**Background**

Small fabrication shops and vocational welding schools weld short runs of brackets, frames and pipe stubs. A fixed robot cell costs too much and can't go to the work. They need a portable collaborative welding robot arm, bought from a catalogue, which two people carry to the job and one welder teaches by hand. Our controller, welding source and wire feeder already exist. We expect to sell 600 arms a year.

**Goals**

- Carry 5 kg, torch and its mounting included, at 922 mm reach.
- Put the torch at any angle within reach. Each joint turns at least 140° either way, at 150°/s or more.
- Return to a taught point within ±0.1 mm.
- Be led by hand, with points stored at the torch end.
- Set up without tools or drilling on clean, bare steel plate of 12 mm or more. Stay put while working, in a controlled stop and when power fails.
- Hold its pose without power.
- Cost at most €7,000 to make, base included.

**Constraints**

- Mass: at most 35 kg with base and torch.
- Base: within a 400 mm circle when set.
- Supply: 48 V from the controller, 260 W on average, with EtherCAT.
- Sealing: IP54, among grinding dust and spatter.
- Welding current must not pass through the joints.
- Tool face: ISO 9409-1-50-4-M6.
- Foot: must also fit existing benches, which have four M8 holes on a 132 mm circle and two 8 mm dowels on the same circle, midway between bolts.
- Torch: a 350 A MIG machine torch with a 32 mm body, a locating key and a 3 m hose, 34 mm thick.

The designer's answer:

**1. What the arm has to hold up**

Any torch angle at any point takes six axes. Stretched out level, a load centred 100 mm beyond the tool face lies 1,045 mm from the shoulder, so the payload alone asks 5 × 9.81 × 1.045 = 51 N·m there. With the links' own weight I estimate 123 to 128 N·m, to be confirmed by weighing.

At the first wrist axis the same load asks 5 × 9.81 × 0.225 = 11 N·m. The last links add up to about 2, which makes 13 N·m.

**2. Offsets that add up to the reach**

The upper arm is 425 mm, the forearm 395 and the wrist offset 102: 922 mm in all. The upper arm stands 140 mm beside the base axis, and a cast bend brings the forearm back into the plane of that axis, so the elbow can fold past the upper arm.

**3. Two joint sizes, three of each**

One size throughout would be simplest. But a large joint weighs about 3 kg more than a small one, and three of them at 0.82 m or beyond would add 9 × 9.81 × 0.82 = 72 N·m to the shoulder. Three sizes would suit the elbow, which needs only about 55 N·m, but would add another set of castings and bought parts. The cost aim settles it at two.

| | J1 to J3 | J4 to J6 |
|---|---|---|
| Motor × ratio × efficiency | 1.6 × 101 × 0.8 = 129 N·m | 0.27 × 101 × 0.8 = 22 N·m |
| Reducer, mean | 140 N·m | 14 N·m |
| Rated | 129 N·m; J1 100 | 14 N·m |
| Drive's peak | 150 N·m; J1 100 | 28 N·m |
| Brake at the output | 2 × 101 = 202 N·m; J1 1 × 101 = 101 | 0.4 × 101 = 40 N·m |

With the reducer's friction, closing brakes can pass 202 / 0.8 = 252 N·m in J2 and J3, and 40 / 0.8 = 50 in the wrist. The reducers' peaks are 204 and 36, so their limit for rare shocks must be checked before release.

J1 carries no gravity torque on a level plate; its motor mainly accelerates and slows the arm. Its weaker brake and lower limit spare the magnets' grip, as section 7 shows.

A planetary gearbox with 3 arcminutes of play would let the tool move 0.8 mm at full reach. I choose strain wave reducers with built-in crossed roller bearings. A 20-bit encoder reads each output directly; one count is 0.0055 mm at 922 mm.

**4. A hollow stack, centred tightly**

From mouth to cap come output flange, reducer, motor, brake, two encoder rings, bridge and drive board. The wave generator sits directly on the motor shaft, so its centring depends on our own seats. Journals and reducer pilots are 0.01 mm oversize, and the bearing plate's spigot is 0.03 mm oversize. These seats must be gauged, which is the price of leaving out a coupling.

Contact is sensed from motor current. Torque sensors in six joints would work against the cost aim.

**5. Joints that close without flanges outside**

Outside bolt flanges would catch spatter, and a motor blocks the way to screws inside. At each joint, one link therefore ends in a neck that reaches into the other's housing. The output flange is shrunk into it by 0.04 mm, clocked by a dowel and locked by eight radial screws; the housing then slides over them. At the large brake's limit each M5 takes 252 / 0.044 / 8 = 716 N from torque. Tilting adds to that, so the joint needs a proof test.

A lip seal closes each 0.5 mm running gap. Foam gaskets lie under the caps, O-rings seal foot and forearm, and rubber collars cover the upper arm's screws.

**6. Wires that bend instead of twist**

Slip rings cost too much, and an outside harness snags. A jacketed cable would twist 175° over some 0.1 m at J6, about 1,750° per metre. Three loose, fine-stranded wires and three twisted pairs run instead through 15 mm and 8 mm bores, with slack loops between joints. Mean current is 260 / 48 = 5.4 A; the supply wires are 1.5 mm² as far as J3 and 0.5 mm² beyond.

**7. Holding on to the plate**

Ballast fails: 35 kg on a 200 mm radius resists 35 × 9.81 × 0.2 = 69 N·m, against up to 128. Clamps need a plate edge nearby. Three switchable magnets of 2.7 kN stand 121 mm from the axis, each with a half-turn lever. Tilting about the line through two of them, the third resists 2,700 × 0.18 = 490 N·m. J2's closing brake can pass 252; the push at shoulder height adds to that and has to be worked out.

Turning is harder. At a friction of 0.15 the magnets hold 8,100 × 0.15 × 0.121 = 147 N·m. A stop ramped over 0.4 s puts an estimated 85 N·m on the base, to be tested.

In a power cut, a 2 N·m brake at J1 would pass 202 N·m and turn the base. J1 therefore has a 1 N·m brake, which passes 1 × 101 = 101 N·m, or 101 / 0.8 = 126 with the reducer's friction. Above 147 × 0.8 / 101 = 1.16 N·m it would turn the base too, so its torque needs an upper limit. Its drive is limited to 100 N·m at the output. That takes 11 A when speeding up; when slowing, friction helps, and the same current would put 100 / 0.8² = 156 N·m on the base. The limit while slowing is therefore 100 × 0.8 / 101 / 0.11 = 7 A. Stretched out, J1 then takes 0.4 × 85 / 100 = 0.34 s to reach full speed, against 0.23 s at 150 N·m.

**8. Torch and welding current**

A cranked bracket holds the torch beside the tool axis and tilted 10° to it. The torch sits in a laminate bush with a 3 mm wall. At the other end, a 4 mm laminate disc, shoulder washers and plastic dowels separate foot from carrier. The hose hangs in a rubber-lined ring under the forearm and keeps a slack turn on the floor.

**9. Making**

- Housings, elbow and foot: A356, gravity die cast and machined. Housings and elbow need sand cores, because the bosses and the bend trap a steel core. At 1,800 of each housing a year, milling from solid wastes metal. Housing walls are 4 and 3.5 mm towards the cap, and 2.5 mm where the mouth is bored.
- Arm tubes: extruded 6061 with turned ends. The upper tube's wall, 7.5 mm at its ends, gives its radial M5 screws thread.
- Joint pieces: turned 6061; shafts in 42CrMo4.
- Caps and cap rings: moulded PC-ABS. Collars: moulded EPDM. Light ring: moulded TPU.
- Carrier: laser-cut 10 mm aluminium. Cheeks, bracket, clamp, band and hose ring: milled.
- Bought: reducers, frameless motors, brakes, encoders, bearings, seals, magnets, connectors and torch. The silicone wire grips and bushings suit only this arm and need their own moulds.

**10. Assembly and service**

1. Build and test six joint modules, each with its drive board. J1's brake is black, the others are zinc-plated, and the test includes the brake's torque: in J2, J1's brake would hold only 101 N·m against 128.
2. Fit magnets, cheeks and levers to the carrier, then insulator and foot.
3. At each joint: seal, module into the warmed neck, radial screws, housing, wiring, cap.
4. Build the upper arm with its elbow, and the wrist from the tool end back. Join them with the forearm tube.
5. Fit bracket, torch, band and hose; set the encoder zeros.

For service, a cap comes off with four or six screws and exposes the drive board and its plugs. The collars slide aside from the upper arm's screws.

**11. Check against the brief**

| Target | Verdict |
|---|---|
| 5 kg at 922 mm | To be tested: 123 to 128 N·m estimated against 129 rated, almost no margin; wrist 13 against 14; if the weighed arm exceeds either, joint or links must change |
| Any torch angle within reach | Missed at the edge of reach, where the stretched arm can't turn the torch freely; the hose's slack, the base and the arm itself limit it elsewhere |
| 140° either way | Met by the joints themselves: ±160° at the elbow, ±175° elsewhere |
| 150°/s | Met: it takes 2,525 motor rpm, and the motors are rated at 3,000; the top speed of 180°/s takes 3,030, so it must come down to 178 |
| ±0.1 mm | To be tested |
| Led by hand, points stored | Provided by two buttons at the tool end; feel to be tested |
| Set-up without tools | Met: three levers |
| Stays put | Missed for now: a knocked lever can free a magnet. With all three gripping, working, controlled stop and power failure are to be tested; at full speed and stretched out, J1's closing brake can pass up to 126 N·m where the magnets hold 147 |
| Holds its pose | Met: brakes hold 202 N·m against 128, and 40 against 13; J1's holds 101 and has no weight to hold on a level plate |
| €7,000 | Not costed, which needs quotes before release; served by two joint sizes, castings and no torque sensors |
| 35 kg | To be weighed: 22 + 7 + 2 = 31 kg estimated without the hose and the handholds for carrying, which together may take the other 4; the handholds aren't in the model yet |
| 400 mm circle | Met: 332 mm; the levers sweep to 229 mm from the axis while being switched |
| 48 V, 260 W, EtherCAT | Voltage and bus met; mean power to be tested |
| IP54 | To be tested, also under spatter; if it burns the caps, collars or light ring, they need shields |
| Welding current | Insulated at torch and foot on the magnetic base; to be tested. On a bench, steel dowels would bridge the disc and must give way to insulating ones |
| Tool face, foot, torch | Met: four M6 on 50 mm round a 31.5 mm recess; four M8 and two 8 mm dowels on 132 mm; 32 mm bush with key slot, 34 mm hose liner |

Mill scale lowers the magnets' grip further, by how much must be measured, and the levers have a detent but no latch or sensor. Travel is limited in software, without hard stops; the limit must be safety-rated or stops added. The harness is a wearing part of unknown life, which a cycling test must establish before release. No safety rating has been worked out yet, and collaborative use depends on one, so it is missed for now.

Three steps come next. The first two aren't yet in the model that follows, and each holds up its release.

1. Fit each lever with a latch that opens by hand, and each magnet with a sensor, so that the drives run only while all three grip. The latch's form and the sensors' wiring have to be worked out.
2. Work out the safety functions that limit speed and force near people, and measure the force of a contact.
3. Ask the buyer how far from the base axis the torch must still take every angle.

design.py (build123d, millimetres) builds the pieces and their assembly, and ends with product, the parts list, where each made piece names the folder of its shop programs. Its other words: bodies: what moves as one, the first standing still; joins: how the copies of a body hold; joints: a tree, each at 0 in the pose drawn; stops: copies that meet at the end of a range; couples: gears, screws, belts and cables; cables: drawn only; order: each copy with the way it comes from, and how far; show: about six seconds of the product at work; stands: false if it is held, hung or bolted down; mounted: what a wall, door or bench holds; yearly: how many are made in a year; spec: the ratings, loads, sizes and flows of such a product; drives: what moves each axis; tools: tool points with their payload. Part 1 of 3:

FILE: design.py
"""Six-axis collaborative welding arm, 5 kg at 922 mm, on a magnetic base."""

from collections import defaultdict, namedtuple
from functools import cache
from math import cos, radians, sin, sqrt, tan
from types import SimpleNamespace as Size

from build123d import *


# ---------------------------------------------------------------- axes
SHOULDER_HEIGHT, UPPER_ARM, FOREARM, TOOL_LENGTH = 152, 425, 395, 100
HEADING, LEAN, ELBOW, WRIST_1, WRIST_2, WRIST_3 = 30, 22.5, 93.5, -1, -73, -45  # joint angles; 0 is the arm upright and straight
TRAVEL, ELBOW_TRAVEL, SPEED, RATIO, EFFICIENCY = 175, 160, 180, 101, 0.8

# ---------------------------------------------------------------- fits and threads
SEAM = 0.5  # running gap between two links
SLIP, FLOAT = 0.04, 0.02  # play of plain pilots and bonded seats, and of close ones
K5, H6, PILOT = 0.01, 0.01, 2.5  # oversize of the journals and pilots that centre the wave generator; of its bearings' bores; a pilot's length
PRESS, SEAL_PRESS, LIP_PRESS = 0.0025, 0.2, 0.6  # interference: of the cable tube as a share of its diameter, of a shaft seal's rubber case, of a seam seal's lip
NECK_PRESS = 0.04  # interference of a spigot in its neck, H7/r6: the neck is warmed to 80 C for joining
PLATE_PRESS = 0.03  # interference of a bearing plate's spigot, which its four screws draw in
SEAL_GRIP, COLLAR_GRIP = 1.5, 1.8  # undersize of rubber rings
SUNK = 0.3  # countersunk heads lie this far under the surface
PITCH = {2: 0.4, 2.5: 0.45, 3: 0.5, 4: 0.7, 5: 0.8, 6: 1, 8: 1.25, 10: 1.5}
CLEAR = {2: 2.4, 2.5: 2.9, 3: 3.4, 4: 4.5, 5: 5.5, 6: 6.6, 8: 9}
HEAD = {2: 3.8, 2.5: 4.5, 3: 5.5, 4: 7, 5: 8.5, 6: 10, 8: 13}
KEY = {2: 1.5, 2.5: 2, 3: 2.5, 4: 3, 5: 4, 6: 5, 8: 6}
COUNTERBORE = {2.5: 5, 3: 6, 4: 8, 5: 9, 6: 11}
DRILL_POINT = 140

# ---------------------------------------------------------------- the two joint sizes
# In a joint z runs from the housing's mouth to its cap, and x points into the side branch.
LARGE = Size(
    name="Large", d=116, mouth=78, length=139, branch=61.5, ring_bore=97, cap_screws=6, cap_circle=104,
    wall=4, mouth_bore=111, rib=65, rib_top=73, pilot=88,
    rib_screw=(5, 16), rib_screws=6, rib_circle=98, rib_start=15, rib_dowel=165,
    neck=106, neck_bore=88, neck_length=18, neck_screw=(5, 16), neck_screw_at=11, lip=3.5,
    flange=3, pocket=56, web=6, collar=100, relief=66, cam_seal=(32, 42, 4),  # output flange
    gear_size=25, gear=21, spline=85, teeth=64, cam=61.3, race=33, race_d=86, rim=51.5, gear_end=56, gear_d=110,
    spline_screw=(4, 25), spline_starts=(-9, 9), spline_circle=77, spline_seat=15, gear_screw=(4, 30), gear_screws=12, gear_circle=102, gear_seat=34,
    nose=41, nose_d=52, seal=(28, 35, 4), bearing_name="6806", bearing=(30, 42, 7), front=49, wave_strip=(1.8, 0.4), waves=4,
    stator_d=76, stator_bore=50, stack=61, stack_end=87, coil=4, coil_recess=PILOT, rotor_bore=38, shaft_bore=20,
    plate=92, brake=98, plate_circle=82, brake_d=66, brake_end=112, brake_seat=28, brake_circle=60, brake_screw=(2.5, 20), snap_ring=(29, 33.6, 1.5),
    code_d=40, reader_d=56, tube=19, tube_bore=15, tube_bearing_name="6703", tube_bearing=(17, 23, 4), window=43, pad=12, cans=[],
    leg_screw=(2.5, 16), board_circle=80, board_hole=24, motor_at=33.5, lead_x=(-21, -11.5), phase_d=1.9,
    power_d=2.4, lay=3, drop=46.5, loop_x=dict(Bus=54, Power=59), loop_wide=22, loop_high=dict(Bus=(17, 35), Power=(20, 39)),  # harness
    gear_mean=140, gear_peak=204, torque=1.6, motor="4.8 Nm peak, 0.11 Nm/A", peak=150, holding="10 W, 2 Nm",
    grams=dict(flexspline=165, spline=195, cam=165, outer=460, inner=325, stator=520, rotor=160, brake=220, disc=40, code=16, reader=9))
SMALL = Size(
    name="Small", d=82, mouth=56, length=101, branch=45.5, ring_bore=65, cap_screws=4, cap_circle=72,
    wall=3.5, mouth_bore=77, rib=45, rib_top=50, pilot=62,
    rib_screw=(3, 10), rib_screws=4, rib_circle=68, rib_start=22.5, rib_dowel=157.5,
    neck=73, neck_bore=62, neck_length=13, neck_screw=(3, 10), neck_screw_at=8, lip=3,
    flange=2, pocket=34, web=3, collar=69, relief=36, cam_seal=(22, 28, 4),  # output flange
    gear_size=14, gear=15, spline=50, teeth=36.6, cam=35, race=22, race_d=54, rim=34.5, gear_end=39, gear_d=70,
    spline_screw=(3, 16), spline_starts=(0,), spline_circle=44, spline_seat=11, gear_screw=(3, 20), gear_screws=8, gear_circle=64, gear_seat=24,
    nose=26, nose_d=32, seal=(19, 27, 4), bearing_name="6704", bearing=(20, 27, 4), front=33, wave_strip=(1, 0.3), waves=3,
    stator_d=50, stator_bore=32, stack=45, stack_end=53, coil=4, coil_recess=0, rotor_bore=24, shaft_bore=12,
    plate=60, brake=65, plate_circle=56, brake_d=44, brake_end=76, brake_seat=18, brake_circle=40, brake_screw=(2, 16), snap_ring=(19.2, 22.7, 1.2),
    code_d=26, reader_d=38, tube=11, tube_bore=8, tube_bearing_name="6700", tube_bearing=(10, 15, 4), window=27, pad=8, cans=[(23.5, 4.5)],
    leg_screw=(2.5, 12), board_circle=54, board_hole=16, motor_at=25.5, lead_x=(-10.5, 4), phase_d=1.2,
    power_d=1.6, lay=2, drop=32.5, loop_x=dict(Bus=33, Power=41), loop_wide=15, loop_high=dict(Bus=(11, 23), Power=(13, 26)),  # harness
    gear_mean=14, gear_peak=36, torque=0.27, motor="0.9 Nm peak, 0.08 Nm/A", peak=28, holding="6 W, 0.4 Nm",
    grams=dict(flexspline=50, spline=45, cam=40, outer=150, inner=125, stator=75, rotor=20, brake=68, disc=15, code=6, reader=5))
# Kinds of drive board: the role of the sockets at the hole and at the rim, and the power wires in the cable tube.
# J1 and J2 are fed through their tubes, the elbow and the wrist through their side branches
BoardKind = namedtuple("BoardKind", "size hub rim tube_power_d")
BOARDS = {"Large": BoardKind(LARGE, "inlet", "outlet", LARGE.power_d), "Elbow": BoardKind(LARGE, "outlet", "inlet", SMALL.power_d),
          "Small": BoardKind(SMALL, "outlet", "inlet", SMALL.power_d)}
J1_HOLDING, J1_PEAK = "10 W, 1 Nm", 100  # a weaker brake and a lower drive limit at J1 spare the magnets' grip
BLEND, BRANCH_STEP = 9, 0.25
BOSS_D, BOSS_LENGTH = 8, 11
MARK_D, MARK_LENGTH, MARK_DEPTH = 2, 4, 0.6  # zero marks at the seams
CORD, GROOVE_WIDTH, GROOVE_DEPTH = 1.5, 2.1, 1.1  # O-rings of foot and forearm
FACE_CORD, FACE_GROOVE, FACE_DEPTH = 1, 1.35, 0.75  # O-rings in the reducer's two faces
GASKET, GASKET_SEAT, GASKET_RIM = 1.5, 1, 1.2  # the cap's gasket of closed-cell foam lies in a recess
CAP_WALL, RING_HIGH, CAP_SCREW = 2, 2.5, (2.5, 8)
NECK_SCREWS, NECK_START = 8, 22.5
DOWEL, CAM_WEB, CAM_COLLAR, CAM_SCREW, PLATE_SCREW, PLATE_START = (3, 6), 4, 5, (2, 8), (3, 10), 70
CLOCK_ANGLE, CLOCK_SLOT = 180, 4  # a radial dowel clocks each link in a slot in the end of its neck
ABUTMENT, PLATE_RIM, JOURNAL_END = 2.5, (3, 1), 2.6  # fixed bearing: shoulders' step in diameter, the brake's pilot, journal beyond the bearing
CODE_HIGH, CODE_LIFT, CODE_SCREW, READ_GAP, SENSOR, READER = 3.2, 0.8, (2, 3), 0.4, 0.6, 1.2  # encoders
READER_ANGLES, READER_EAR, READER_SCREW, STANDOFF, STANDOFF_STUD = (-7, 100, 265), 5, (2.5, 6), 4.5, 4.5  # the reader stands in the bridge's windows
BRIDGE_TOP, DECK, DECK_LIP, LEG_START, LEG_SCREW_START = 13, 2, 0.6, 37.5, 30  # the bridge over brake and encoders
FLAT, SLOTS, POLES, BOARD, BOARD_HOLE, BOARD_SCREW, NOTCH, LEAD_NOTCH = 0.75, 18, 16, 1.6, 2.7, (2.5, 10), 6, 4
SPACER, GAP_PAD, CAN_HOLE = 3, 2.5, 10  # under the boards; the MOSFETs, 1 mm high, squeeze the gap pads by a fifth
LEAD_D, WIRE_D, BEND = 1.8, 0.8, 3.1  # cables, and their bend radius in diameters
PAIR_D, EARTH_D = 2 * WIRE_D, LARGE.power_d
# Sockets with their plugs: along the radius, across, high, and whether the lead comes in from the side.
SOCKETS = {"Power inlet": (13, 11.8, 9, True), "Bus inlet": (7, 12, 4.3, True), "Power outlet": (13, 11.8, 9, True),
           "Bus outlet": (7, 12, 4.3, True), "Motor socket": (13, 11.8, 9, True), "Brake socket": (7, 5.8, 4.3, True),
           "Encoder socket": (6.3, 10, 3, True), "Button socket": (3, 4, 5.3, False), "Signal socket": (3, 12, 5.3, False)}
WAVE_ROOM, WAVE_HIGH, WAVE_FREE = 1, 1.3, 2
POWER_SOCKETS, PIN_PITCH, PIN_HOLE, PIN_BACK = ("Power inlet", "Power outlet", "Motor socket"), 3.5, 1.7, 4
BUS_PITCH, RIM_LANE, HUB_MOUTH, RIM_MOUTH = 1.25, 6.5, dict(Power=3.5, Bus=1.8), dict(Power=5.6, Bus=4.5)  # sockets at a board's hole and rim
GRIP_WALL, GRIP_LIP, GRIP_LIP_WIDE, GRIP_SQUEEZE, TUBE_WAVES = 1.2, 2, 14, 0.2, 5
# The harness is two leads of three loose strands. The leads lie on the two sides of a joint's x axis. rank: place in its lead; pole: place across its plug.
Strand, SIDES = namedtuple("Strand", "lead rank pole colour"), dict(Power=1, Bus=-1)
STRANDS = [Strand("Power", -1, -PIN_PITCH, "red"), Strand("Power", 0, 0, "black"), Strand("Power", 1, PIN_PITCH, "#9acd32"),
           Strand("Bus", 1, 2.5 * BUS_PITCH, "green"), Strand("Bus", 0, 0.5 * BUS_PITCH, "white"), Strand("Bus", -1, -2.5 * BUS_PITCH, "yellow")]

# ---------------------------------------------------------------- foot, tubes, elbow
FOOT_D, FOOT_RIM, FOOT_CONE, FOOT_LUG, FOOT_CIRCLE, FOOT_TURN = 149, 14, 62, 14, 132, -3
FOOT_POCKET, FOOT_POCKET_AT, FOOT_FLARE, FOOT_DOWEL = 8.25, 66.5, 50, (8, 16)
CONNECTOR_HIGH, CONNECTOR_SEAT, CONNECTOR_LONG, CONNECTOR_TURN = 24, 66, 19, 15  # it points midway between two magnets
FOOT_RING, FOOT_WASHER, STEEL_WASHER = 109, 2, (8.4, 14, 1.5)
EARTH_AT, EARTH_HIGH, EARTH_SCREW, LUG, LUG_LONG = 48, 68.5, (4, 8), 0.8, 13
FOOT_LOOP = [(0, 58), (-28, 44), (-28, CONNECTOR_HIGH)]  # slack of the harness, away from the connector
FOOT_HIGH = SHOULDER_HEIGHT - LARGE.mouth - SEAM
SIDE, WRIST = (s.mouth + SEAM + s.branch for s in (LARGE, SMALL))  # 140 and 102
ARM_D, ARM_BORE, ARM_LENGTH = 89, 73, UPPER_ARM - 2 * LARGE.branch
COLLAR_D, COLLAR_BAND, COLLAR_HIGH = 115, 17, 28
ELBOW_FACE, ELBOW_END = SIDE - LARGE.mouth - SEAM, 100
ELBOW_WALL, SPIGOT, SPIGOT_BORE, SPIGOT_SCREW_AT, TUBE_SCREW = 4.5, 36, 61, 27, (4, 10)
# Sections of the elbow bend: a point of the outer contour, one of the inner, and the half height.
ELBOW_ROWS = [((-58, ELBOW_FACE), (58, ELBOW_FACE), 58), ((-56, 38), (58, 56), 57), ((-46, 11), (59, 51), 55), ((-26, -14), (62, 47), 52),
              ((3, -32), (67, 44), 48), ((37, -40), (75, 42), 44), ((70, -41), (86, 41), 41.5), ((ELBOW_END, -41), (ELBOW_END, 41), 41)]
FOREARM_LENGTH, FOREARM_BORE = FOREARM - SMALL.branch - ELBOW_END, 72
FOREARM_CLOCK = CLOCK_ANGLE + 90

# ---------------------------------------------------------------- tool end (z as in the last joint)
TOOL_FACE = SMALL.mouth - TOOL_LENGTH
TOOL_RING, LIGHT_END, TOOL_D, TOOL_STEP = -7, -13, 74, 6
TOOL_BORE, TOOL_FLOOR, TOOL_POSTS, TOOL_BOSS, LIGHT_SLOT, LIGHT_HIGH = 56, -29, 70, 1.5, 8, 6.9
TOOL_PILOT_BORE, TOOL_DOWEL_ANGLE = 53, 31.5  # a dowel in one post clocks the tool flange to the last axis
FLANGE_D, FLANGE_CIRCLE, FLANGE_RECESS, FLANGE_DOWEL = 63, 50, 31.5, (6, 12)  # ISO 9409-1-50-4-M6
TOOL_CIRCLE, TOOL_SEAT, BUTTON_Z, BUTTON_SEAT, TOOL_SOCKET_ANGLE = 62, -32, -22.5, 35.5, 270
BUTTONS = [(0, BUTTON_SEAT), (180, BUTTON_SEAT - 2)]  # the store button lies sunk, clear of the hand that holds the lead button
SPACER_CIRCLE = 45

# ---------------------------------------------------------------- torch and hose holder
ADAPTER, ADAPTER_SLOT = 20, 2
BAR_WIDE, BAR_THICK, BAR_START, BAR_SLOPE, BAR_LENGTH, BAR_DROOP, BAR_ARM, BAR_ROUND = 22, 26, 2, 52, 116, 10, 27, 10
RECESS_WIDE, RECESS_DEEP, RECESS_START, RECESS_END = 16, 2, 22, 9  # in both sides of the bracket
BAR_SCREWS_X, CLAMP_SCREWS_Z, CLAMP_DOWEL, CLAMP_DOWELS = (-1, 10), (-6, 6), (4, 10), [(6.5, 8.5), (-6.5, -8.5)]
DOWEL_SLOT = 5  # length of the slot that takes the bracket's second dowel
CLAMP_WIDE, CLAMP_HIGH, CLAMP_BACK, CLAMP_FRONT, CLAMP_GAP, CLAMP_BORE, CLAMP_CORNER = 56, 32, 31, 24, 1, 38, 3
CLAMP_SCREWS = [(y, z) for y in (-23, 23) for z in (-8, 8)]
TORCH_D, TORCH_BACK, TORCH_FRONT, BUSH_SLIT = 32, 55, 60, 2
BUSH_D, BUSH_TOP, BUSH_PIN_AT, BUSH_PLAY = 48, CLAMP_HIGH / 2 + 3, 22.5, 0.2  # one slot in the bush's shoulder takes the jaw's pin and the torch's key
SWAN_STEM, SWAN_RADIUS, SWAN_BEND, SWAN_END, SWAN_D, SWAN_ROLL, NOZZLE = 30, 90, 35, 20, 18, 210, 70
BAND_AT, BAND_TURN, BAND_D, BAND_WIDE, BAND_GAP, BAND_EAR, BAND_SPAN, BAND_SCREW = 126, 46, 98, 20, 1, 9, 134, 59
HOSE_D, HOSE_RING_D, HOSE_RING_WIDE, HOSE_TAB = 34, 49, 26, 35
HOSE_BORE, HOSE_BOSS, HOSE_EAR, HOSE_SCREWS_Z, STEM_OFF = 38, 18, 6, (-9, 9), 9
STEM, STEM_TILT, STEM_SWIVEL = 51, 11, -42
STEM_D, STEM_LONG, EYE_D, EYE_WIDE, STEM_NUT = 10, 30, 20, 12, (16, 5)  # eye bolt DIN 444, thin nut ISO 4035
EYE_BUSH, EYE_BUSH_COLLAR = (6.1, 10), (13, 3)  # collar bush DIN 172
HOSE_LOOP = 160  # a slack turn on the floor
HOSE_RISE = [("base", (-400, -325, 72)), ("base", (-250, -300, 120)), ("shoulder", (-145, -260, 250)), ("upper arm", (-5, -155, 378)), ("upper arm", (135, 0, 432))]
HOSE_ARCH = [("forearm", (400, 125, 525)), ("forearm", (555, 255, 505)), ("wrist 2", (640, 375, 375))]

# ---------------------------------------------------------------- magnetic base
MAGNET_ANGLES, MAGNET_AT, MAGNET = (-75, 45, 165), 121, (60, 72, 46)
CARRIER_D, CARRIER_REACH, CARRIER_ARM, CARRIER_THICK, CARRIER_SLOT, CARRIER_ROUND = 196, 155, 102, 10, (72, 23), 7
CARRIER_HOLE, CARRIER_CHAMFER = 90, 0.4
CHEEK, CHEEK_LOW, CHEEK_ROUND, CHEEK_SCREWS, CHEEK_SCREW_HIGH, CHEEK_RECESS = 10, 4, 9, (-21, 21), 14, (24, 16, 2)
TOP_SCREW, INSULATOR_D, INSULATOR = 24, 152, 4
DOWEL_COLLAR = (11, 3.8)
SPINDLE_D, SPINDLE_END, SET_SCREWS_Z = 10, 74, (62, 69)
POST_D, POST_LOW, HUB_D, HUB_LOW, HUB_TOP, LEVER_HIGH, LEVER_SEAT, LEVER_D, LEVER = 20, 57, 27, 73, 94, 84, 11.5, 13, 96
CARRIER_TOP = MAGNET[2] + CARRIER_THICK
MOUNT = CARRIER_TOP + INSULATOR

UP, DOWN, LOW = (0, 0, 1), (0, 0, -1), (Align.CENTER, Align.CENTER, Align.MIN)


# ================================================================ features
# kind: "drill", "tap" or "ream". head: diameter and depth of a counterbore, from whose floor depth counts. sink: a countersink's diameter.
Hole = namedtuple("Hole", "at way d depth kind through head sink pitch", defaults=("drill", True, (0, 0), 0, 0))


def polar(radius, angle, z=0):
    return Vector(radius * cos(radians(angle)), radius * sin(radians(angle)), z)


def angles(count, start=0):
    return [start + 360 * k / count for k in range(count)]


def circle_of(diameter, count, start=0, z=0):
    return [polar(diameter / 2, a, z) for a in angles(count, start)]


def frame(origin, z, x=None):
    return Location(Plane(origin=origin, z_dir=z, x_dir=x))


def tapped(at, way, d, depth, through=False, head=(0, 0), pitch=None):
    return Hole(Vector(at), Vector(way), d, depth, "tap", through, head, 0, pitch or PITCH[d])


def reamed(at, way, d, depth, through=False):
    return Hole(Vector(at), Vector(way), d, depth, "ream", through)


def passing(at, way, screw, depth, sunk=0):
    return Hole(Vector(at), Vector(way), CLEAR[screw], depth - sunk, head=(COUNTERBORE[screw], sunk) if sunk else (0, 0))


def countersunk(at, way, screw, depth):
    return Hole(Vector(at), Vector(way), CLEAR[screw], depth, sink=2.24 * screw + 2 * SUNK)


def pilot_drill(hole):
    """Diameter and depth of the drill that goes before a tap or reamer."""
    less, more = {"drill": (0, 0), "tap": (hole.pitch, 2 * hole.pitch), "ream": (0.2, 0.6)}[hole.kind]
    return hole.d - less, hole.head[1] + hole.depth + (0 if hole.through else more)


def bore(holes):
    """Takes the holes out of the part that is being built."""
    cutters = []
    for hole in holes:
        r, end, (core, deep) = hole.d / 2, hole.head[1] + hole.depth, pilot_drill(hole)
        mouth = [(r, -1)]
        if hole.sink:
            mouth = [(hole.sink / 2 + 1, -1), (r, hole.sink / 2 - r)]
        elif hole.head[1]:
            mouth = [(hole.head[0] / 2, -2.5), (hole.head[0] / 2, hole.head[1]), (r, hole.head[1])]
        end += 2 * hole.pitch * hole.through  # the tap runs out
        floor = [(0, end)] if hole.through else [(core / 2, end), (core / 2, deep), (0, deep + core / 2 / tan(radians(DRILL_POINT / 2)))]
        section = Face(Wire.make_polygon([(x, 0, z) for x, z in [(0, mouth[0][1]), *mouth, (r, end), *floor]]))
        cutters.append(frame(hole.at, hole.way) * Solid.revolve(section, 360, Axis.Z))
    add(cutters, mode=Mode.SUBTRACT)


def contour(corners):
    """A closed outline as lines (two points) and arcs (three). A corner's third number is its chamfer or, if negative, its radius."""
    pieces = []
    for before, here, after in zip(corners[-1:] + corners[:-1], corners, corners[1:] + corners[:1]):
        p, size = Vector(here[:2]), here[2] if len(here) > 2 else 0
        a, b = (Vector(before[:2]) - p).normalized(), (Vector(after[:2]) - p).normalized()
        half = radians(a.get_angle(b) / 2)
        if size < 0:
            pieces.append([p - a * size / tan(half), p - (a + b).normalized() * size * (1 / sin(half) - 1), p - b * size / tan(half)])
        else:
            pieces.append([p + a * size, p + b * size] if size else [p])
    return [run for one, two in zip(pieces, pieces[1:] + pieces[:1]) for run in (one, [one[-1], two[0]]) if (run[0] - run[-1]).length > 1e-6]


def outline(corners, plane=Plane.XY):
    with BuildSketch(plane, mode=Mode.PRIVATE) as sketch:
        with BuildLine():
            for run in contour(corners):
                Line(*run) if len(run) == 2 else ThreePointArc(*run)
        make_face()
    return sketch.sketch


def half_section(outside, inside=None):
    """Corners (radius, z) of a round piece, from its outside and its bore as (diameter, z), each with z rising."""
    inside = inside or [(0, outside[0][1]), (0, outside[-1][1])]
    return [(d / 2, *rest) for d, *rest in outside + inside[::-1]]


def turn(outside, inside=None, mode=Mode.ADD):
    revolve(outline(half_section(outside, inside), Plane.XZ), Axis.Z, mode=mode)


def sleeve(outer, inner, low, high, mode=Mode.ADD):
    turn([(outer, low), (outer, high)], [(inner, low), (inner, high)], mode)


def zero_marks(diameter, z, way):
    return [Hole(polar(diameter / 2 + MARK_D / 2 - MARK_DEPTH, a, z), Vector(way), MARK_D, MARK_LENGTH) for a in (90, 270)]


def moved(place, holes):
    return [h._replace(at=point(place, h.at), way=heading(place, h.way)) for h in holes]


def point(place, at=(0, 0, 0)):
    return (place * Pos(at)).position


def heading(place, way=UP):
    return point(place, way) - point(place)


def neck_holes(s, root):
    """Radial screws lock a joint's output flange, which is shrunk into the neck of the next link."""
    return [countersunk(polar(s.neck / 2, a, root + s.neck_screw_at), polar(-1, a), s.neck_screw[0], (s.neck - s.neck_bore) / 2 + 1) for a in angles(NECK_SCREWS, NECK_START)]


def spigot_holes(z):
    return [tapped(polar(SMALL.neck / 2, a, z), polar(-1, a), TUBE_SCREW[0], 6.5, True) for a in angles(4, 45)]


def clock_slot(diameter, end, angle=CLOCK_ANGLE, deep=CLOCK_SLOT, play=SLIP):
    """The room of a radial slot in the end face of a neck."""
    with BuildPart(mode=Mode.PRIVATE) as slot:
        with Locations(Rot(0, 0, angle) * Pos(0, 0, end - deep)):
            Box(diameter / 2 + 1, DOWEL[0] + play, deep + 1, align=(Align.MIN, Align.CENTER, Align.MIN))
    return slot.part


def clock_hole(diameter, z, angle=CLOCK_ANGLE):
    return reamed(polar(diameter / 2, angle, z), polar(-1, angle), DOWEL[0], DOWEL[1] / 2)


def neck_steps(s, root):
    return [(s.neck, root), (s.neck, root + s.neck_length, 0.8)]


# ================================================================ housings and covers
def branch_frame(s):
    return frame((s.branch, 0, s.mouth), (1, 0, 0), UP)


@cache
def housing_skin(size):
    """Barrel and branch, blended and overlong."""
    s = SIZES[size]
    with BuildPart() as skin:
        with Locations((0, 0, s.mouth)):
            Cylinder(s.d / 2, 2 * s.d, rotation=(0, 0, 180))
            Cylinder(s.d / 2 - BRANCH_STEP, s.d, rotation=(0, 90, 0), align=LOW)
        fillet([e for e in skin.edges() if e.geom_type not in (GeomType.LINE, GeomType.CIRCLE)], BLEND)
    return skin.part


def housing_room(s, stock=0, past=0):
    """The cored hollow: barrel and branch, less the rib that carries the module and the bosses for the cap."""
    low, high = s.rib - 1.5, s.rib_top + 1
    with BuildPart(mode=Mode.PRIVATE) as room:
        with Locations((0, 0, -past)):
            Cylinder(s.d / 2 - s.wall, s.length + 2 * past, rotation=(0, 0, 180), align=LOW)
        with Locations(frame((0, 0, s.mouth), (1, 0, 0), UP)):
            Cylinder(s.d / 2 - s.wall - 1, s.branch - s.wall - 1, align=LOW)
        fillet(room.faces().sort_by(Axis.X)[-1].edges(), 3)
        sleeve(2 * s.d, s.pilot - 2 * stock, low, high, Mode.SUBTRACT)
        with BuildSketch(Plane(branch_frame(s)).offset(-s.wall - 4)):
            Circle(s.neck_bore / 2 - 2)
            with Locations(((low + high) / 2 - s.mouth, 0)):
                Rectangle(high - low, s.d, mode=Mode.SUBTRACT)
        extrude(amount=s.wall + 4)
        with Locations(branch_frame(s) * Pos(0, 0, -1)):
            Cylinder(s.neck_bore / 2 - 2, s.neck_length + 1 + past, align=LOW)
        with BuildSketch(Plane.XY.offset(s.length - BOSS_LENGTH)):
            with PolarLocations(s.cap_circle / 2 + BOSS_D, s.cap_screws, 180 / s.cap_screws):
                SlotCenterToCenter(2 * BOSS_D, BOSS_D)
        extrude(amount=BOSS_LENGTH + stock, mode=Mode.SUBTRACT)
    return room.part


def cap_points(s, z):
    return circle_of(s.cap_circle, s.cap_screws, 180 / s.cap_screws, z)


def housing_holes(s):
    return dict(cap=[tapped(p, DOWN, CAP_SCREW[0], 6) for p in cap_points(s, s.length - GASKET_SEAT)],
                rib=[passing(p, DOWN, s.rib_screw[0], s.rib_top + 1 - s.rib, 1) for p in circle_of(s.rib_circle, s.rib_screws, s.rib_start, s.rib_top + 1)],
                dowel=[Hole(polar(s.rib_circle / 2, s.rib_dowel, s.rib), Vector(UP), DOWEL[0] + 0.2, s.rib_top + 1 - s.rib)],
                neck=moved(branch_frame(s), neck_holes(s, 0)),
                tube=moved(branch_frame(s), spigot_holes(s.neck_screw_at)) if s is SMALL else [],
                mouth_marks=zero_marks(s.d, 0, UP),
                branch_marks=moved(branch_frame(s), zero_marks(s.d - 2 * BRANCH_STEP, 0, DOWN)))


def housing(s):
    skin, room = housing_skin(s.name), housing_room(s)
    with BuildPart() as part:
        add(skin)
        with Locations((s.branch, 0, 0)):
            Box(2 * s.d, 2 * s.d, s.length, align=(Align.MAX, Align.CENTER, Align.MIN), mode=Mode.INTERSECT)
        with Locations(branch_frame(s)):
            Cylinder(s.neck / 2, s.neck_length, align=LOW)
        add(room, mode=Mode.SUBTRACT)
        with Locations(branch_frame(s)):
            Cylinder(s.neck_bore / 2, s.neck_length, align=LOW, mode=Mode.SUBTRACT)
        chamfer(part.faces().sort_by(Axis.X)[-1].edges(), 0.8)
        turn([(s.mouth_bore + 1.6, 0), (s.mouth_bore, 0.8), (s.mouth_bore, s.rib)], mode=Mode.SUBTRACT)
        add(branch_frame(s) * clock_slot(s.neck, s.neck_length), mode=Mode.SUBTRACT)
        with Locations((0, 0, s.length)):
            Cylinder(s.d / 2 - GASKET_RIM, 2 * GASKET_SEAT, mode=Mode.SUBTRACT)
        bore(every(housing_holes(s)))
    return part.part


def cap(s):
    """A lid whose middle rises flush with the ring that clamps its brim."""
    top = CAP_WALL + RING_HIGH - 0.2
    with BuildPart() as part:
        turn([(s.d - 0.2, 0), (s.d - 0.3, CAP_WALL), (s.ring_bore - 0.7, CAP_WALL, -0.35), (s.ring_bore - 0.9, top, -1), (0, top)],
             [(s.ring_bore - 4.4, 0, -1.2), (s.ring_bore - 4.7, top - CAP_WALL, -0.6), (0, top - CAP_WALL)])
        with Locations(cap_points(s, 0)):
            Cylinder(CLEAR[CAP_SCREW[0]] / 2, CAP_WALL, align=LOW, mode=Mode.SUBTRACT)
    return part.part


def cap_ring(s):
    with BuildPart() as part:
        turn([(s.d - 0.4, 0), (s.d - 0.5, RING_HIGH, -1)], [(s.ring_bore, 0), (s.ring_bore + 0.2, RING_HIGH)])
        with Locations(cap_points(s, 1)):
            Cylinder(CLEAR[CAP_SCREW[0]] / 2, 2, mode=Mode.SUBTRACT)
            Cone(2.45, 2.5, RING_HIGH - 1, align=LOW, mode=Mode.SUBTRACT)
    return part.part


def gasket_sizes(s):
    return s.d - 2 * GASKET_RIM - 0.4, s.cap_circle - BOSS_D + 1


def cap_gasket(s):
    with BuildPart() as part:
        sleeve(*gasket_sizes(s), 0, GASKET)
        with Locations(cap_points(s, 0)):
            Cylinder(CLEAR[CAP_SCREW[0]] / 2, GASKET, align=LOW, mode=Mode.SUBTRACT)
    return part.part


def make_collar():
    """A rubber cuff that grips neck and tube, and seals the screws between them."""
    with BuildPart() as part:
        turn([(COLLAR_D, 0), (COLLAR_D - 1, COLLAR_BAND + 2, -3), (ARM_D + 2.5, COLLAR_HIGH)],
             [(LARGE.neck - SEAL_GRIP + 0.2, 0), (LARGE.neck - COLLAR_GRIP, LARGE.neck_length + 0.2), (ARM_D - COLLAR_GRIP, COLLAR_HIGH - 4), (ARM_D - COLLAR_GRIP, COLLAR_HIGH)])
    return part.part


# ================================================================ foot, tubes and elbow
CONNECTOR_SIDE = Rot(0, 0, CONNECTOR_TURN)


def foot_section():
    s = LARGE
    return ([(FOOT_D, 0, 0.5), (FOOT_D, FOOT_RIM, -20), (s.d, FOOT_CONE, -30), (s.d, FOOT_HIGH, 0.3), *neck_steps(s, FOOT_HIGH)],
            [(FOOT_RING + 2 * CORD, 0), (FOOT_RING + 2 * CORD, GROOVE_DEPTH), (107, GROOVE_DEPTH), (103, 58), (s.neck_bore, 68), (s.neck_bore, FOOT_HIGH + s.neck_length, 0.8)])


def foot_pocket():
    """The niche for a foot bolt, opening along +x."""
    apex = FOOT_POCKET_AT - FOOT_POCKET / sin(radians(FOOT_FLARE))
    reach = FOOT_D / 2 + 15
    return [(apex, 0, -FOOT_POCKET), (reach, (apex - reach) * tan(radians(FOOT_FLARE))), (reach, (reach - apex) * tan(radians(FOOT_FLARE)))]


def foot_holes():
    return dict(bolts=[passing(p, DOWN, 8, FOOT_LUG) for p in circle_of(FOOT_CIRCLE, 4, 45, FOOT_LUG)],
                dowels=[reamed(p, UP, FOOT_DOWEL[0], 8) for p in circle_of(FOOT_CIRCLE, 2)],
                connector=moved(CONNECTOR_SIDE, [tapped((0, FOOT_D / 2, CONNECTOR_HIGH), (0, -1, 0), 20, 16, True, (28, FOOT_D / 2 - CONNECTOR_SEAT), 1.5)]),
                earth=moved(CONNECTOR_SIDE, [tapped((-EARTH_AT, 0, CONNECTOR_HIGH), UP, EARTH_SCREW[0], 8.5, head=(COUNTERBORE[EARTH_SCREW[0]], EARTH_HIGH - CONNECTOR_HIGH))]),
                neck=neck_holes(LARGE, FOOT_HIGH), marks=moved(Rot(0, 0, 90), zero_marks(LARGE.d, FOOT_HIGH, DOWN)))


def make_foot():
    with BuildPart() as part:
        turn(*foot_section())
        for a in angles(4, 45):
            extrude(outline(foot_pocket(), Plane.XY.rotated((0, 0, a)).offset(FOOT_LUG)), FOOT_HIGH, UP, mode=Mode.SUBTRACT)
        add(clock_slot(LARGE.neck, FOOT_HIGH + LARGE.neck_length), mode=Mode.SUBTRACT)
        bore(every(foot_holes()))
    return part.part


def make_earth_lug():
    with BuildPart() as part:
        with BuildSketch():
            Circle(3.75)
            Rectangle(LUG_LONG - 2, 3, align=(Align.MIN, Align.CENTER))
            Circle(2.15, mode=Mode.SUBTRACT)
        extrude(amount=LUG)
        with BuildSketch(Plane.YZ.offset(LUG_LONG)), Locations((0, LUG / 2)):
            Circle(EARTH_D / 2 + 0.7)
        extrude(amount=-7)
    return part.part


def upper_tube_section():
    end, seat = LARGE.neck_bore + NECK_PRESS, LARGE.neck_length + 1
    return ([(end, 0, 0.8), (end, seat), (ARM_D, seat + 1), (ARM_D, ARM_LENGTH - seat - 1), (end, ARM_LENGTH - seat), (end, ARM_LENGTH, 0.8)],
            [(ARM_BORE, 0, 0.5), (ARM_BORE, ARM_LENGTH, 0.5)])


def upper_tube_holes():
    s, pin = LARGE, LARGE.neck_length - CLOCK_SLOT / 2
    return dict(screws=[tapped(polar(s.neck_bore / 2, a, z), polar(-1, a), s.neck_screw[0], (ARM_D - ARM_BORE) / 2, True)
                        for z in (s.neck_screw_at, ARM_LENGTH - s.neck_screw_at) for a in angles(NECK_SCREWS, NECK_START)],
                clock=[clock_hole(s.neck_bore, z) for z in (pin, ARM_LENGTH - pin)])


def make_upper_tube():
    with BuildPart() as part:
        turn(*upper_tube_section())
        bore(every(upper_tube_holes()))
    return part.part


def forearm_tube_section():
    seat, gland, wrist = SMALL.neck - NECK_PRESS, SMALL.neck + 2 * GROOVE_DEPTH, FOREARM_LENGTH - SMALL.neck_length - 1
    return ([(SMALL.d, 0, 0.4), (SMALL.d, FOREARM_LENGTH, 0.4)],
            [(gland, 0, 0.3), (gland, GROOVE_WIDTH), (seat, GROOVE_WIDTH), (seat, SPIGOT + 1), (FOREARM_BORE, SPIGOT + 2), (FOREARM_BORE, wrist - 1), (seat, wrist),
             (seat, FOREARM_LENGTH - GROOVE_WIDTH), (gland, FOREARM_LENGTH - GROOVE_WIDTH), (gland, FOREARM_LENGTH, 0.3)])


def forearm_tube_holes():
    return dict(screws=[countersunk(polar(SMALL.d / 2, a, z), polar(-1, a), TUBE_SCREW[0], 5.5) for z in (SPIGOT_SCREW_AT, FOREARM_LENGTH - SMALL.neck_screw_at) for a in angles(4, 45)],
                clock=[reamed(polar(SMALL.d / 2, FOREARM_CLOCK, z), polar(-1, FOREARM_CLOCK), DOWEL[0], DOWEL[1] + SUNK, True)
                       for z in (SPIGOT - CLOCK_SLOT / 2, FOREARM_LENGTH - SMALL.neck_length + CLOCK_SLOT / 2)])


def make_forearm_tube():
    with BuildPart() as part:
        turn(*forearm_tube_section())
        bore(every(forearm_tube_holes()))
    return part.part


ELBOW_NECK, ELBOW_SPIGOT = frame((0, ELBOW_FACE, 0), (0, 1, 0), (-1, 0, 0)), frame((ELBOW_END, 0, 0), (1, 0, 0), UP)


@cache
def elbow_skin(wall=0):
    with BuildPart() as skin:
        for outer, inner, high in ELBOW_ROWS:
            across = Vector(inner) - Vector(outer)
            with BuildSketch(Plane((Vector(inner) + Vector(outer)) / 2, x_dir=across, z_dir=across.cross(Vector(UP)))):
                Ellipse(across.length / 2 - wall, high - wall)
        loft()
    return skin.part


def elbow_room(stock=0, past=0):
    inner = elbow_skin(ELBOW_WALL)
    with BuildPart(mode=Mode.PRIVATE) as room:
        add(inner)
        with Locations((ELBOW_END - 6, ELBOW_FACE - 6, 0)):
            Box(200, 200, 200, align=(Align.MAX, Align.MAX, Align.CENTER), mode=Mode.INTERSECT)
        with Locations(ELBOW_NECK * Pos(0, 0, -8)):
            Cylinder(LARGE.neck_bore / 2 - stock, LARGE.neck_length + 8 + past, align=LOW)
        with Locations(ELBOW_SPIGOT * Pos(0, 0, -8)):
            Cylinder(SPIGOT_BORE / 2, SPIGOT + 8 + past, align=LOW)
    return room.part


def elbow_holes():
    return dict(neck=moved(ELBOW_NECK, neck_holes(LARGE, 0)), tube=moved(ELBOW_SPIGOT, spigot_holes(SPIGOT_SCREW_AT)), marks=moved(ELBOW_NECK, zero_marks(LARGE.d, 0, DOWN)))


def make_elbow():
    skin, room = elbow_skin(), elbow_room()
    with BuildPart() as part:
        add(skin)
        with Locations(ELBOW_NECK):
            Cylinder(LARGE.neck / 2, LARGE.neck_length, align=LOW)
        with Locations(ELBOW_SPIGOT):
            Cylinder(SMALL.neck / 2, SPIGOT, align=LOW)
        chamfer(part.faces().sort_by(Axis.X)[-1].edges(), 0.8)
        add(room, mode=Mode.SUBTRACT)
        chamfer(part.faces().sort_by(Axis.Y)[-1].edges(), 0.8)
        add([ELBOW_NECK * clock_slot(LARGE.neck, LARGE.neck_length), ELBOW_SPIGOT * clock_slot(SMALL.neck, SPIGOT, FOREARM_CLOCK)], mode=Mode.SUBTRACT)
        bore(every(elbow_holes()))
    return part.part


# ================================================================ the joint module's made pieces
def cam_seal_seat(s):
    """Floor and mouth of the seat of the seal that runs on the wave generator."""
    return s.gear - 1.5 - s.cam_seal[2], s.gear - 1.5


def face_rings(s):
    """Bores of the O-rings at the circular spline and at the flexspline."""
    return s.relief + 1, s.race_d + 2


def output_flange_section(s):
    spigot, stop, end = s.neck_bore + NECK_PRESS, s.neck_length - SEAM, s.gear + 2
    (floor, mouth), seal, gland = cam_seal_seat(s), s.cam_seal[1], face_rings(s)[0] + 2 * FACE_CORD
    return ([(spigot, s.flange, 0.8), (spigot, stop), (s.collar, stop, 0.3), (s.collar, end, 0.5)],
            [(s.pocket, s.flange, 0.5), (s.pocket, s.web), (s.tube - 1, s.web, 0.5), (s.tube - 1, floor, 0.3), (seal, floor), (seal, mouth, 0.5), (s.relief, mouth),
             (s.relief, s.gear - FACE_DEPTH), (gland, s.gear - FACE_DEPTH), (gland, s.gear), (s.spline, s.gear), (s.spline, end, 0.5)])


def spline_points(s, z):
    return [p for start in s.spline_starts for p in circle_of(s.spline_circle, 8, start, z)]


def output_flange_holes(s):
    size, length = s.neck_screw
    return dict(spline=[passing(p, UP, s.spline_screw[0], s.gear - s.flange, s.spline_seat - s.flange) for p in spline_points(s, s.flange)],
                dowel=[reamed(polar(s.spline_circle / 2, NECK_START, s.gear), DOWN, DOWEL[0], DOWEL[1] / 2)],
                clock=[clock_hole(s.neck_bore, s.neck_length - SEAM - CLOCK_SLOT / 2)],
                neck=[tapped(polar(s.neck_bore / 2, a, s.neck_screw_at - SEAM), polar(-1, a), size, length + 2 - (s.neck - s.neck_bore) / 2) for a in angles(NECK_SCREWS, NECK_START)])


def output_flange(s):
    with BuildPart() as part:
        turn(*output_flange_section(s))
        bore(every(output_flange_holes(s)))
    return part.part


def motor_ring_z(s):
    return s.brake_end + CODE_LIFT


def reader_z(s):
    return motor_ring_z(s) + CODE_HIGH + READ_GAP + SENSOR


def output_ring_z(s):
    return reader_z(s) + READER + SENSOR + READ_GAP


def deck_z(s):
    return s.brake_end + BRIDGE_TOP


def tube_bearing_z(s):
    return deck_z(s) - DECK + DECK_LIP


def board_z(s):
    return deck_z(s) + SPACER


def cable_tube_section(s):
    """The output encoder's ring is bonded on the journal, against the shoulder that sets its read gap."""
    seat, stop = (s.tube - 1) * (1 + PRESS), cam_seal_seat(s)[0]
    journal, start, end = s.tube_bearing[0] - FLOAT, output_ring_z(s), tube_bearing_z(s) + s.tube_bearing[2]
    return ([(seat, s.web, 0.3), (seat, stop), (s.tube, stop), (s.tube, start), (journal, start), (journal, end, 0.3)],
            [(s.tube_bore, s.web, 0.3), (s.tube_bore, end, 0.3)])


def cable_tube(s):
    with BuildPart() as part:
        turn(*cable_tube_section(s))
    return part.part


def motor_housing_section(s):
    (shaft, seal, seal_wide), outer, floor = s.seal, s.bearing[1] + H6, s.stack - s.coil - 1
    flange, spigot = s.mouth_bore - 1, s.race_d + K5
    return ([(s.nose_d, s.nose, 0.5), (s.nose_d, s.gear_end - PILOT), (spigot, s.gear_end - PILOT, 0.3), (spigot, s.gear_end), (flange, s.gear_end, 0.5), (flange, s.rib, 0.8),
             (s.pilot - SLIP, s.rib), (s.pilot - SLIP, s.rib_top + 1), (s.pilot - 0.6, s.rib_top + 2), (s.pilot - 0.6, s.plate, 0.3)],
            [(seal, s.nose, 0.5), (seal, s.nose + seal_wide), (shaft + 3, s.nose + seal_wide), (shaft + 3, s.front - WAVE_ROOM), (outer, s.front - WAVE_ROOM), (outer, floor, 0.5),
             (s.stator_d - 2, floor), (s.stator_d - 2, s.stack), (s.stator_d + SLIP, s.stack), (s.stator_d + SLIP, s.plate, 0.3)])


def motor_housing_holes(s):
    thick = s.rib - s.gear_end
    return dict(gear=[tapped(p, UP, s.gear_screw[0], thick, True) for p in circle_of(s.gear_circle, s.gear_screws, 0, s.gear_end)],
                rib=[tapped(p, UP, s.rib_screw[0], thick, True) for p in circle_of(s.rib_circle, s.rib_screws, s.rib_start, s.gear_end)],
                dowel=[reamed(polar(s.rib_circle / 2, s.rib_dowel, s.rib), DOWN, DOWEL[0], DOWEL[1] / 2)],
                plate=[tapped(p, DOWN, PLATE_SCREW[0], 6.5) for p in circle_of(s.plate_circle, 4, PLATE_START, s.plate)])


def motor_housing(s):
    with BuildPart() as part:
        turn(*motor_housing_section(s))
        bore(every(motor_housing_holes(s)))
    return part.part


def shaft_start(s):
    return s.gear + 1 + CAM_WEB


def cam_points(s, z):
    return circle_of((s.seal[0] + s.shaft_bore) / 2, 4, 45, z)


def rear_z(s):
    """The rear bearing is the fixed one: outer ring between the plate's shoulder and the brake, inner ring between the shaft's shoulder and a snap ring."""
    return s.brake - s.bearing[2]


def snap_groove(s):
    return s.snap_ring[0], s.snap_ring[2] + SLIP


def motor_shaft_section(s):
    journal, shoulder, stop, end = s.bearing[0] + K5, s.bearing[0] + 2, s.front + s.bearing[2], motor_ring_z(s) + CODE_HIGH
    cam, rotor, brake, code = s.seal[0] + K5, s.rotor_bore - SLIP, s.brake_seat - SLIP, s.brake_seat - 2 - FLOAT
    return ([(cam, shaft_start(s), 0.3), (cam, s.front - 1), (journal, s.front), (journal, stop), (shoulder, stop), (shoulder, s.stack - 3),
             (s.rotor_bore + 3, s.stack - 3, 0.3), (s.rotor_bore + 3, s.stack - 1), (rotor, s.stack - 1), (rotor, s.stack_end + 1, 0.5), (shoulder, s.stack_end + 1),
             (shoulder, rear_z(s)), (journal, rear_z(s)), (journal, s.brake + JOURNAL_END, 0.3), (brake, s.brake + JOURNAL_END), (brake, motor_ring_z(s), 0.3),
             (code, motor_ring_z(s)), (code, end, 0.3)],
            [(s.shaft_bore, shaft_start(s)), (s.shaft_bore, end)])


def motor_shaft_holes(s):
    return dict(cam=[tapped(p, UP, CAM_SCREW[0], 5) for p in cam_points(s, shaft_start(s))])


def motor_shaft(s):
    root, wide = snap_groove(s)
    with BuildPart() as part:
        turn(*motor_shaft_section(s))
        sleeve(s.bearing[1], root, s.brake, s.brake + wide, Mode.SUBTRACT)
        with Locations((0, 0, s.brake + JOURNAL_END)), PolarLocations(s.brake_seat / 2 - FLAT, 2):  # two flats drive the brake disc
            Box(5, s.brake_seat, s.brake_end - s.brake, align=(Align.MIN, Align.CENTER, Align.MIN), mode=Mode.SUBTRACT)
        bore(every(motor_shaft_holes(s)))
    return part.part


def bearing_plate_section(s):
    """Its rim centres the brake inside and the bridge outside."""
    outer, spigot = s.bearing[1] + H6, s.stator_d + SLIP + PLATE_PRESS
    rim, low, top = s.brake_d + PLATE_RIM[0] - SLIP, s.plate - PILOT, s.brake + PLATE_RIM[1]
    return ([(spigot, low, 0.3), (spigot, s.plate), (s.pilot - 0.6, s.plate, 0.3), (s.pilot - 0.6, s.brake, 0.3), (rim, s.brake), (rim, top, 0.3)],
            [(outer - ABUTMENT, low, 0.3), (outer - ABUTMENT, rear_z(s)), (outer, rear_z(s)), (outer, s.brake, 0.3), (s.brake_d + SLIP, s.brake), (s.brake_d + SLIP, top, 0.3)])


def leg_points(s, z):
    return circle_of(s.board_circle, 4, LEG_SCREW_START, z)


def reader_points(s, z):
    return [polar(s.board_circle / 2, a, z) for a in READER_ANGLES]


def bearing_plate_holes(s):
    thick = s.brake - s.plate
    return dict(plate=[passing(p, DOWN, PLATE_SCREW[0], thick) for p in circle_of(s.plate_circle, 4, PLATE_START, s.brake)],
                brake=[tapped(p, DOWN, s.brake_screw[0], thick + PILOT - s.coil_recess, True) for p in circle_of(s.brake_circle, 3, 0, s.brake)],
                bridge=[tapped(p, DOWN, s.leg_screw[0], thick, True) for p in leg_points(s, s.brake)],
                reader=[tapped(p, DOWN, READER_SCREW[0], thick, True) for p in reader_points(s, s.brake)])


def motor_lead_radius(s):
    return (s.brake_d + s.stator_d) / 4


def coil_recess_sizes(s):
    """Outside and inside of the ring, between spigot and bearing boss, in which the end turns of a long stator lie."""
    return s.stator_d - 3, s.stator_bore - 1


def bearing_plate(s):
    with BuildPart() as part:
        turn(*bearing_plate_section(s))
        if s.coil_recess:
            sleeve(*coil_recess_sizes(s), s.plate - PILOT, s.plate - PILOT + s.coil_recess, Mode.SUBTRACT)
        with BuildSketch(Plane.XY.offset(s.brake + PLATE_RIM[1])):  # way for the motor lead
            with Locations((-motor_lead_radius(s) - 10, 0)):
                SlotCenterToCenter(20, NOTCH)
        extrude(amount=-10, mode=Mode.SUBTRACT)
        bore(every(bearing_plate_holes(s)))
    return part.part


def lead_rises(s):
    """Where motor, brake and encoder leads pass bridge and board: inside the pilot, so that the housing slides over a wired module."""
    r = s.pilot / 2 - 1.5
    return [Vector(-r, 0), *(Vector(x, -sqrt(r ** 2 - x ** 2)) for x in s.lead_x)]


def lead_notches(s):
    motor, *others = lead_rises(s)
    return [(motor - (0, PIN_PITCH), motor + (0, PIN_PITCH)), *((p - (0, LEAD_NOTCH), p + (0, LEAD_NOTCH / 2)) for p in others)]


def slot_sketch(lines, wide, plane=Plane.XY):
    with BuildSketch(plane, mode=Mode.PRIVATE) as sketch:
        for start, end in lines:
            SlotCenterPoint((start + end) / 2, end, wide)
    return sketch.sketch


def bridge_section(s):
    _, seat, wide = s.tube_bearing
    room, under, top = s.brake_d + PLATE_RIM[0], deck_z(s) - DECK, tube_bearing_z(s) + wide - 0.5
    return ([(s.pilot - 0.6, s.brake, 0.3), (s.pilot - 0.6, deck_z(s), 0.5), (seat + 3, deck_z(s)), (seat + 3, top)],
            [(room, s.brake, 0.3), (room, under), (seat - 1.5, under), (seat - 1.5, tube_bearing_z(s)), (seat - K5, tube_bearing_z(s)), (seat - K5, top, 0.3)])

def bridge_holes(s):
    seat = s.plate + 0.6 + s.leg_screw[1]
    return dict(legs=[passing(p, DOWN, s.leg_screw[0], deck_z(s) - s.brake, deck_z(s) - seat) for p in leg_points(s, deck_z(s))],
                capacitors=[Hole(Vector(x, y, deck_z(s)), Vector(DOWN), CAN_HOLE, DECK) for x, y in s.cans],
                board=[tapped(p, DOWN, BOARD_SCREW[0], 6.5) for p in circle_of(s.board_circle, 4, 45, deck_z(s))])


def bridge(s):
    """A deck on four legs: it carries the cable tube's bearing and the drive board, and leads the MOSFETs' heat into the housing."""
    with BuildPart() as part:
        turn(*bridge_section(s))
        with BuildSketch(Plane.XY.offset(s.brake)):
            for a in (LEG_START - 45, LEG_START + 45):
                Rectangle(s.d, s.window, rotation=a)
        extrude(amount=deck_z(s) - DECK - s.brake, mode=Mode.SUBTRACT)
        extrude(slot_sketch(lead_notches(s), LEAD_NOTCH, Plane.XY.offset(deck_z(s))), DECK, DOWN, mode=Mode.SUBTRACT)
        bore(every(bridge_holes(s)))
    return part.part


def board_outline(diameter, hole, notches=()):
    with BuildSketch(mode=Mode.PRIVATE) as sketch:
        Circle(diameter / 2)
        Circle(hole / 2, mode=Mode.SUBTRACT)
        if notches:
            add(slot_sketch(notches, LEAD_NOTCH), mode=Mode.SUBTRACT)
    return sketch.sketch


def drive_outline(s):
    return board_outline(s.pilot - 1, s.board_hole, lead_notches(s))


def round_board(shape, screw_circle, sockets):
    with BuildPart() as part:
        with BuildSketch():
            add(shape)
            with PolarLocations(screw_circle / 2, 4, 45):
                Circle(BOARD_HOLE / 2, mode=Mode.SUBTRACT)
            for name, at, turned in sockets:
                if name in POWER_SOCKETS:
                    with Locations(Pos(at) * Rot(0, 0, turned) * Pos(PIN_BACK, 0)), GridLocations(0, PIN_PITCH, 1, 3):
                        Circle(PIN_HOLE / 2, mode=Mode.SUBTRACT)
        extrude(amount=BOARD)
    return part.part


def gap_pad_points(s):
    """Under the three half bridges, which reach out from the motor socket's pins."""
    x = SOCKETS["Motor socket"][0] / 2 + PIN_BACK - s.motor_at
    return [Vector(x, pin * PIN_PITCH) + polar(s.pad / 2 + 3, 180 - 90 * pin) for pin in (-1, 0, 1)]


def facing(name, mouth, turned):
    """An angled socket on a board, from the place of its mouth: piece, middle, and the way from the mouth to its back."""
    return name, Vector(mouth) + polar(SOCKETS[name][0] / 2, turned), turned


def hub_sockets(s, role="inlet"):
    """For the leads of the cable tube."""
    return [facing(f"{lead} {role}", (0, side * (s.board_hole / 2 + HUB_MOUTH[lead])), side * 90) for lead, side in SIDES.items()]


def rim_sockets(s, role="outlet"):
    """For the leads of the side branch."""
    return [facing(f"{lead} {role}", (s.pilot / 2 - RIM_MOUTH[lead], side * RIM_LANE), 180) for lead, side in SIDES.items()]


def drive_sockets(kind):
    """All on the side toward the cap, where a finger reaches them."""
    s, hub, rim, _ = BOARDS[kind]
    brake, encoder = (p + (0, BEND * LEAD_D + 0.3) for p in lead_rises(s)[1:])
    return [*hub_sockets(s, hub), *rim_sockets(s, rim), facing("Motor socket", (-s.motor_at, 0), 0), facing("Brake socket", brake, 90), facing("Encoder socket", encoder, 90)]


def drive_board(kind):
    s = BOARDS[kind].size
    return round_board(drive_outline(s), s.board_circle, drive_sockets(kind))


def tool_sockets():
    return [*hub_sockets(SMALL), ("Button socket", Vector(12, -9.5), 0), ("Button socket", Vector(-12, 9.5), 180), ("Signal socket", Vector(-14, -8.8), 90)]


def socket_place(board, at, turned):
    return board * Pos(at.X, at.Y, BOARD) * Rot(0, 0, turned)


def plug_mouth(sockets, name, index=0):
    """Where the lead leaves its plug, in the board's frame."""
    long, _, high, angled = SOCKETS[name]
    spot = [rest for piece, *rest in sockets if piece == name][index]
    return point(socket_place(Pos(), *spot), (-long / 2, 0, high / 2) if angled else (0, 0, high))


def make_large_housing():
    return housing(LARGE)


def make_small_housing():
    return housing(SMALL)


def make_large_cap():
    return cap(LARGE)


def make_small_cap():
    return cap(SMALL)


def make_large_cap_ring():
    return cap_ring(LARGE)


def make_small_cap_ring():
    return cap_ring(SMALL)


def make_large_cap_gasket():
    return cap_gasket(LARGE)


def make_small_cap_gasket():
    return cap_gasket(SMALL)


def make_large_output_flange():
    return output_flange(LARGE)


def make_small_output_flange():
    return output_flange(SMALL)


def make_large_cable_tube():
    return cable_tube(LARGE)


def make_small_cable_tube():
    return cable_tube(SMALL)


def make_large_motor_housing():
    return motor_housing(LARGE)


def make_small_motor_housing():
    return motor_housing(SMALL)


def make_large_motor_shaft():
    return motor_shaft(LARGE)


def make_small_motor_shaft():
    return motor_shaft(SMALL)


def make_large_bearing_plate():
    return bearing_plate(LARGE)


def make_small_bearing_plate():
    return bearing_plate(SMALL)


def make_large_bridge():
    return bridge(LARGE)


def make_small_bridge():
    return bridge(SMALL)


def make_large_drive_board():
    return drive_board("Large")


def make_elbow_drive_board():
    return drive_board("Elbow")


def make_small_drive_board():
    return drive_board("Small")


# ================================================================ the joint module's bought pieces
def gear_holes(s):
    return [passing(p, UP, s.gear_screw[0], s.gear_end - s.gear_seat) for p in circle_of(s.gear_circle, s.gear_screws, 0, s.gear_seat)]


def make_flexspline(s):
    wall, hat, ring = s.cam + (s.teeth - s.cam) / 2, s.rim + 0.4, face_rings(s)[1]
    with BuildPart() as part:
        turn([(s.teeth, s.gear + 1), (s.teeth, s.race), (wall, s.race + 1), (wall, hat), (s.race_d + 2, hat), (s.race_d + 2, s.rim), (s.gear_d, s.rim), (s.gear_d, s.gear_end)],
             [(s.cam, s.gear + 1), (s.cam, hat + 0.6), (s.race_d, hat + 0.6), (s.race_d, s.gear_end, 0.3)])
        sleeve(ring + 2 * FACE_GROOVE, ring, s.gear_end - FACE_DEPTH, s.gear_end, Mode.SUBTRACT)
        bore(gear_holes(s))
    return part.part


def make_circular_spline(s):
    with BuildPart() as part:
        turn([(s.spline - SLIP, s.gear, 0.5), (s.spline - SLIP, s.race)], [(s.teeth + 0.2, s.gear), (s.teeth + 0.2, s.race)])
        bore([*(passing(p, UP, s.spline_screw[0], s.race - s.gear) for p in spline_points(s, s.gear)),
              Hole(polar(s.spline_circle / 2, NECK_START, s.gear), Vector(UP), DOWEL[0] + SLIP, DOWEL[1] / 2 + 1)])
    return part.part


def make_wave_generator(s):
    """Its hub ends in a ground collar for the inner seal."""
    track, end = s.cam_seal[0], s.gear + 1 - CAM_COLLAR
    with BuildPart() as part:
        turn([(track, end, 0.5), (track, s.gear + 1), (s.cam - 0.1, s.gear + 1, 0.3), (s.cam - 0.1, s.race + 1, 0.3)],
             [(track - 2.2, end), (track - 2.2, s.gear + 1), (s.shaft_bore, s.gear + 1), (s.shaft_bore, shaft_start(s)), (s.seal[0], shaft_start(s)), (s.seal[0], s.race + 1, 0.5)])
        sleeve(0.93 * s.cam, 0.8 * s.cam, s.gear + 1, s.gear + 2.5, Mode.SUBTRACT)  # ball track of the flexible bearing
        bore([passing(p, UP, CAM_SCREW[0], CAM_WEB) for p in cam_points(s, s.gear + 1)])
    return part.part


def raceway(s, d):
    middle, roller = (s.gear_seat + s.rim) / 2, (s.rim - s.gear_seat) / 5
    return [(d, middle - roller), (d + 2 * roller, middle), (d, middle + roller)]


def make_outer_race(s):
    with BuildPart() as part:
        turn([(s.gear_d, s.gear_seat, 0.3), (s.gear_d, s.rim)], [(s.race_d + 0.1, s.gear_seat), *raceway(s, s.race_d + 0.1), (s.race_d + 0.1, s.rim)])
        bore(gear_holes(s))
    return part.part


def inner_race_holes(s):
    return [tapped(p, UP, s.spline_screw[0], s.spline_seat + s.spline_screw[1] + 1.5 - s.race) for p in spline_points(s, s.race)]


def make_inner_race(s):
    with BuildPart() as part:
        turn([(s.race_d, s.race), *raceway(s, s.race_d), (s.race_d, s.rim - 1)], [(s.teeth + 2, s.race), (s.teeth + 2, s.rim - 1)])
        bore(inner_race_holes(s))
    return part.part


def make_stator(s):
    yoke = s.stator_d - 5
    with BuildPart() as part:
        sleeve(s.stator_d, s.stator_bore, s.stack, s.stack_end)
        with BuildSketch(Plane.XY.offset(s.stack)):
            with PolarLocations(s.stator_bore / 2, SLOTS, 180 / SLOTS):
                Rectangle(3, 1.2)
        extrude(amount=s.stack_end - s.stack, mode=Mode.SUBTRACT)
        with BuildSketch(Plane.XY.offset(s.stack - s.coil)):
            with PolarLocations((yoke + s.stator_bore + 2) / 4, SLOTS):
                Trapezoid(2.7 * yoke / SLOTS, (yoke - s.stator_bore - 2) / 2, 80, rotation=90)
        extrude(amount=s.stack_end - s.stack + 2 * s.coil)
    return part.part


def make_rotor(s):
    with BuildPart() as part:
        with BuildSketch(Plane.XY.offset(s.stack - 1)):
            Circle(s.stator_bore / 2 - 0.5)
            Circle(s.rotor_bore / 2, mode=Mode.SUBTRACT)
            with PolarLocations(s.stator_bore / 2 - 0.5, POLES):
                Rectangle(3, 1.2, mode=Mode.SUBTRACT)
        extrude(amount=s.stack_end - s.stack + 2)
        turn([(s.rotor_bore + 1, s.stack - 1), (s.rotor_bore - 1, s.stack)], mode=Mode.SUBTRACT)
    return part.part


def make_bearing_ring(size, outer):
    inside, outside, wide = size
    ring = (outside - inside) / 3

    def track(d):
        return [(d, wide / 2 - 0.6), (d - 1.2, wide / 2), (d, wide / 2 + 0.6)]

    with BuildPart() as part:
        if outer:
            turn([(outside, 0, 0.3), (outside, wide, 0.3)], [(outside - ring, 0), (outside - ring, 0.3), (inside + ring + 0.1, 0.3), *track(inside + ring + 0.1),
                                                             (inside + ring + 0.1, wide - 0.3), (outside - ring, wide - 0.3), (outside - ring, wide)])
        else:
            turn([(inside + ring, 0), *track(inside + ring), (inside + ring, wide)], [(inside, 0, 0.3), (inside, wide, 0.3)])
    return part.part
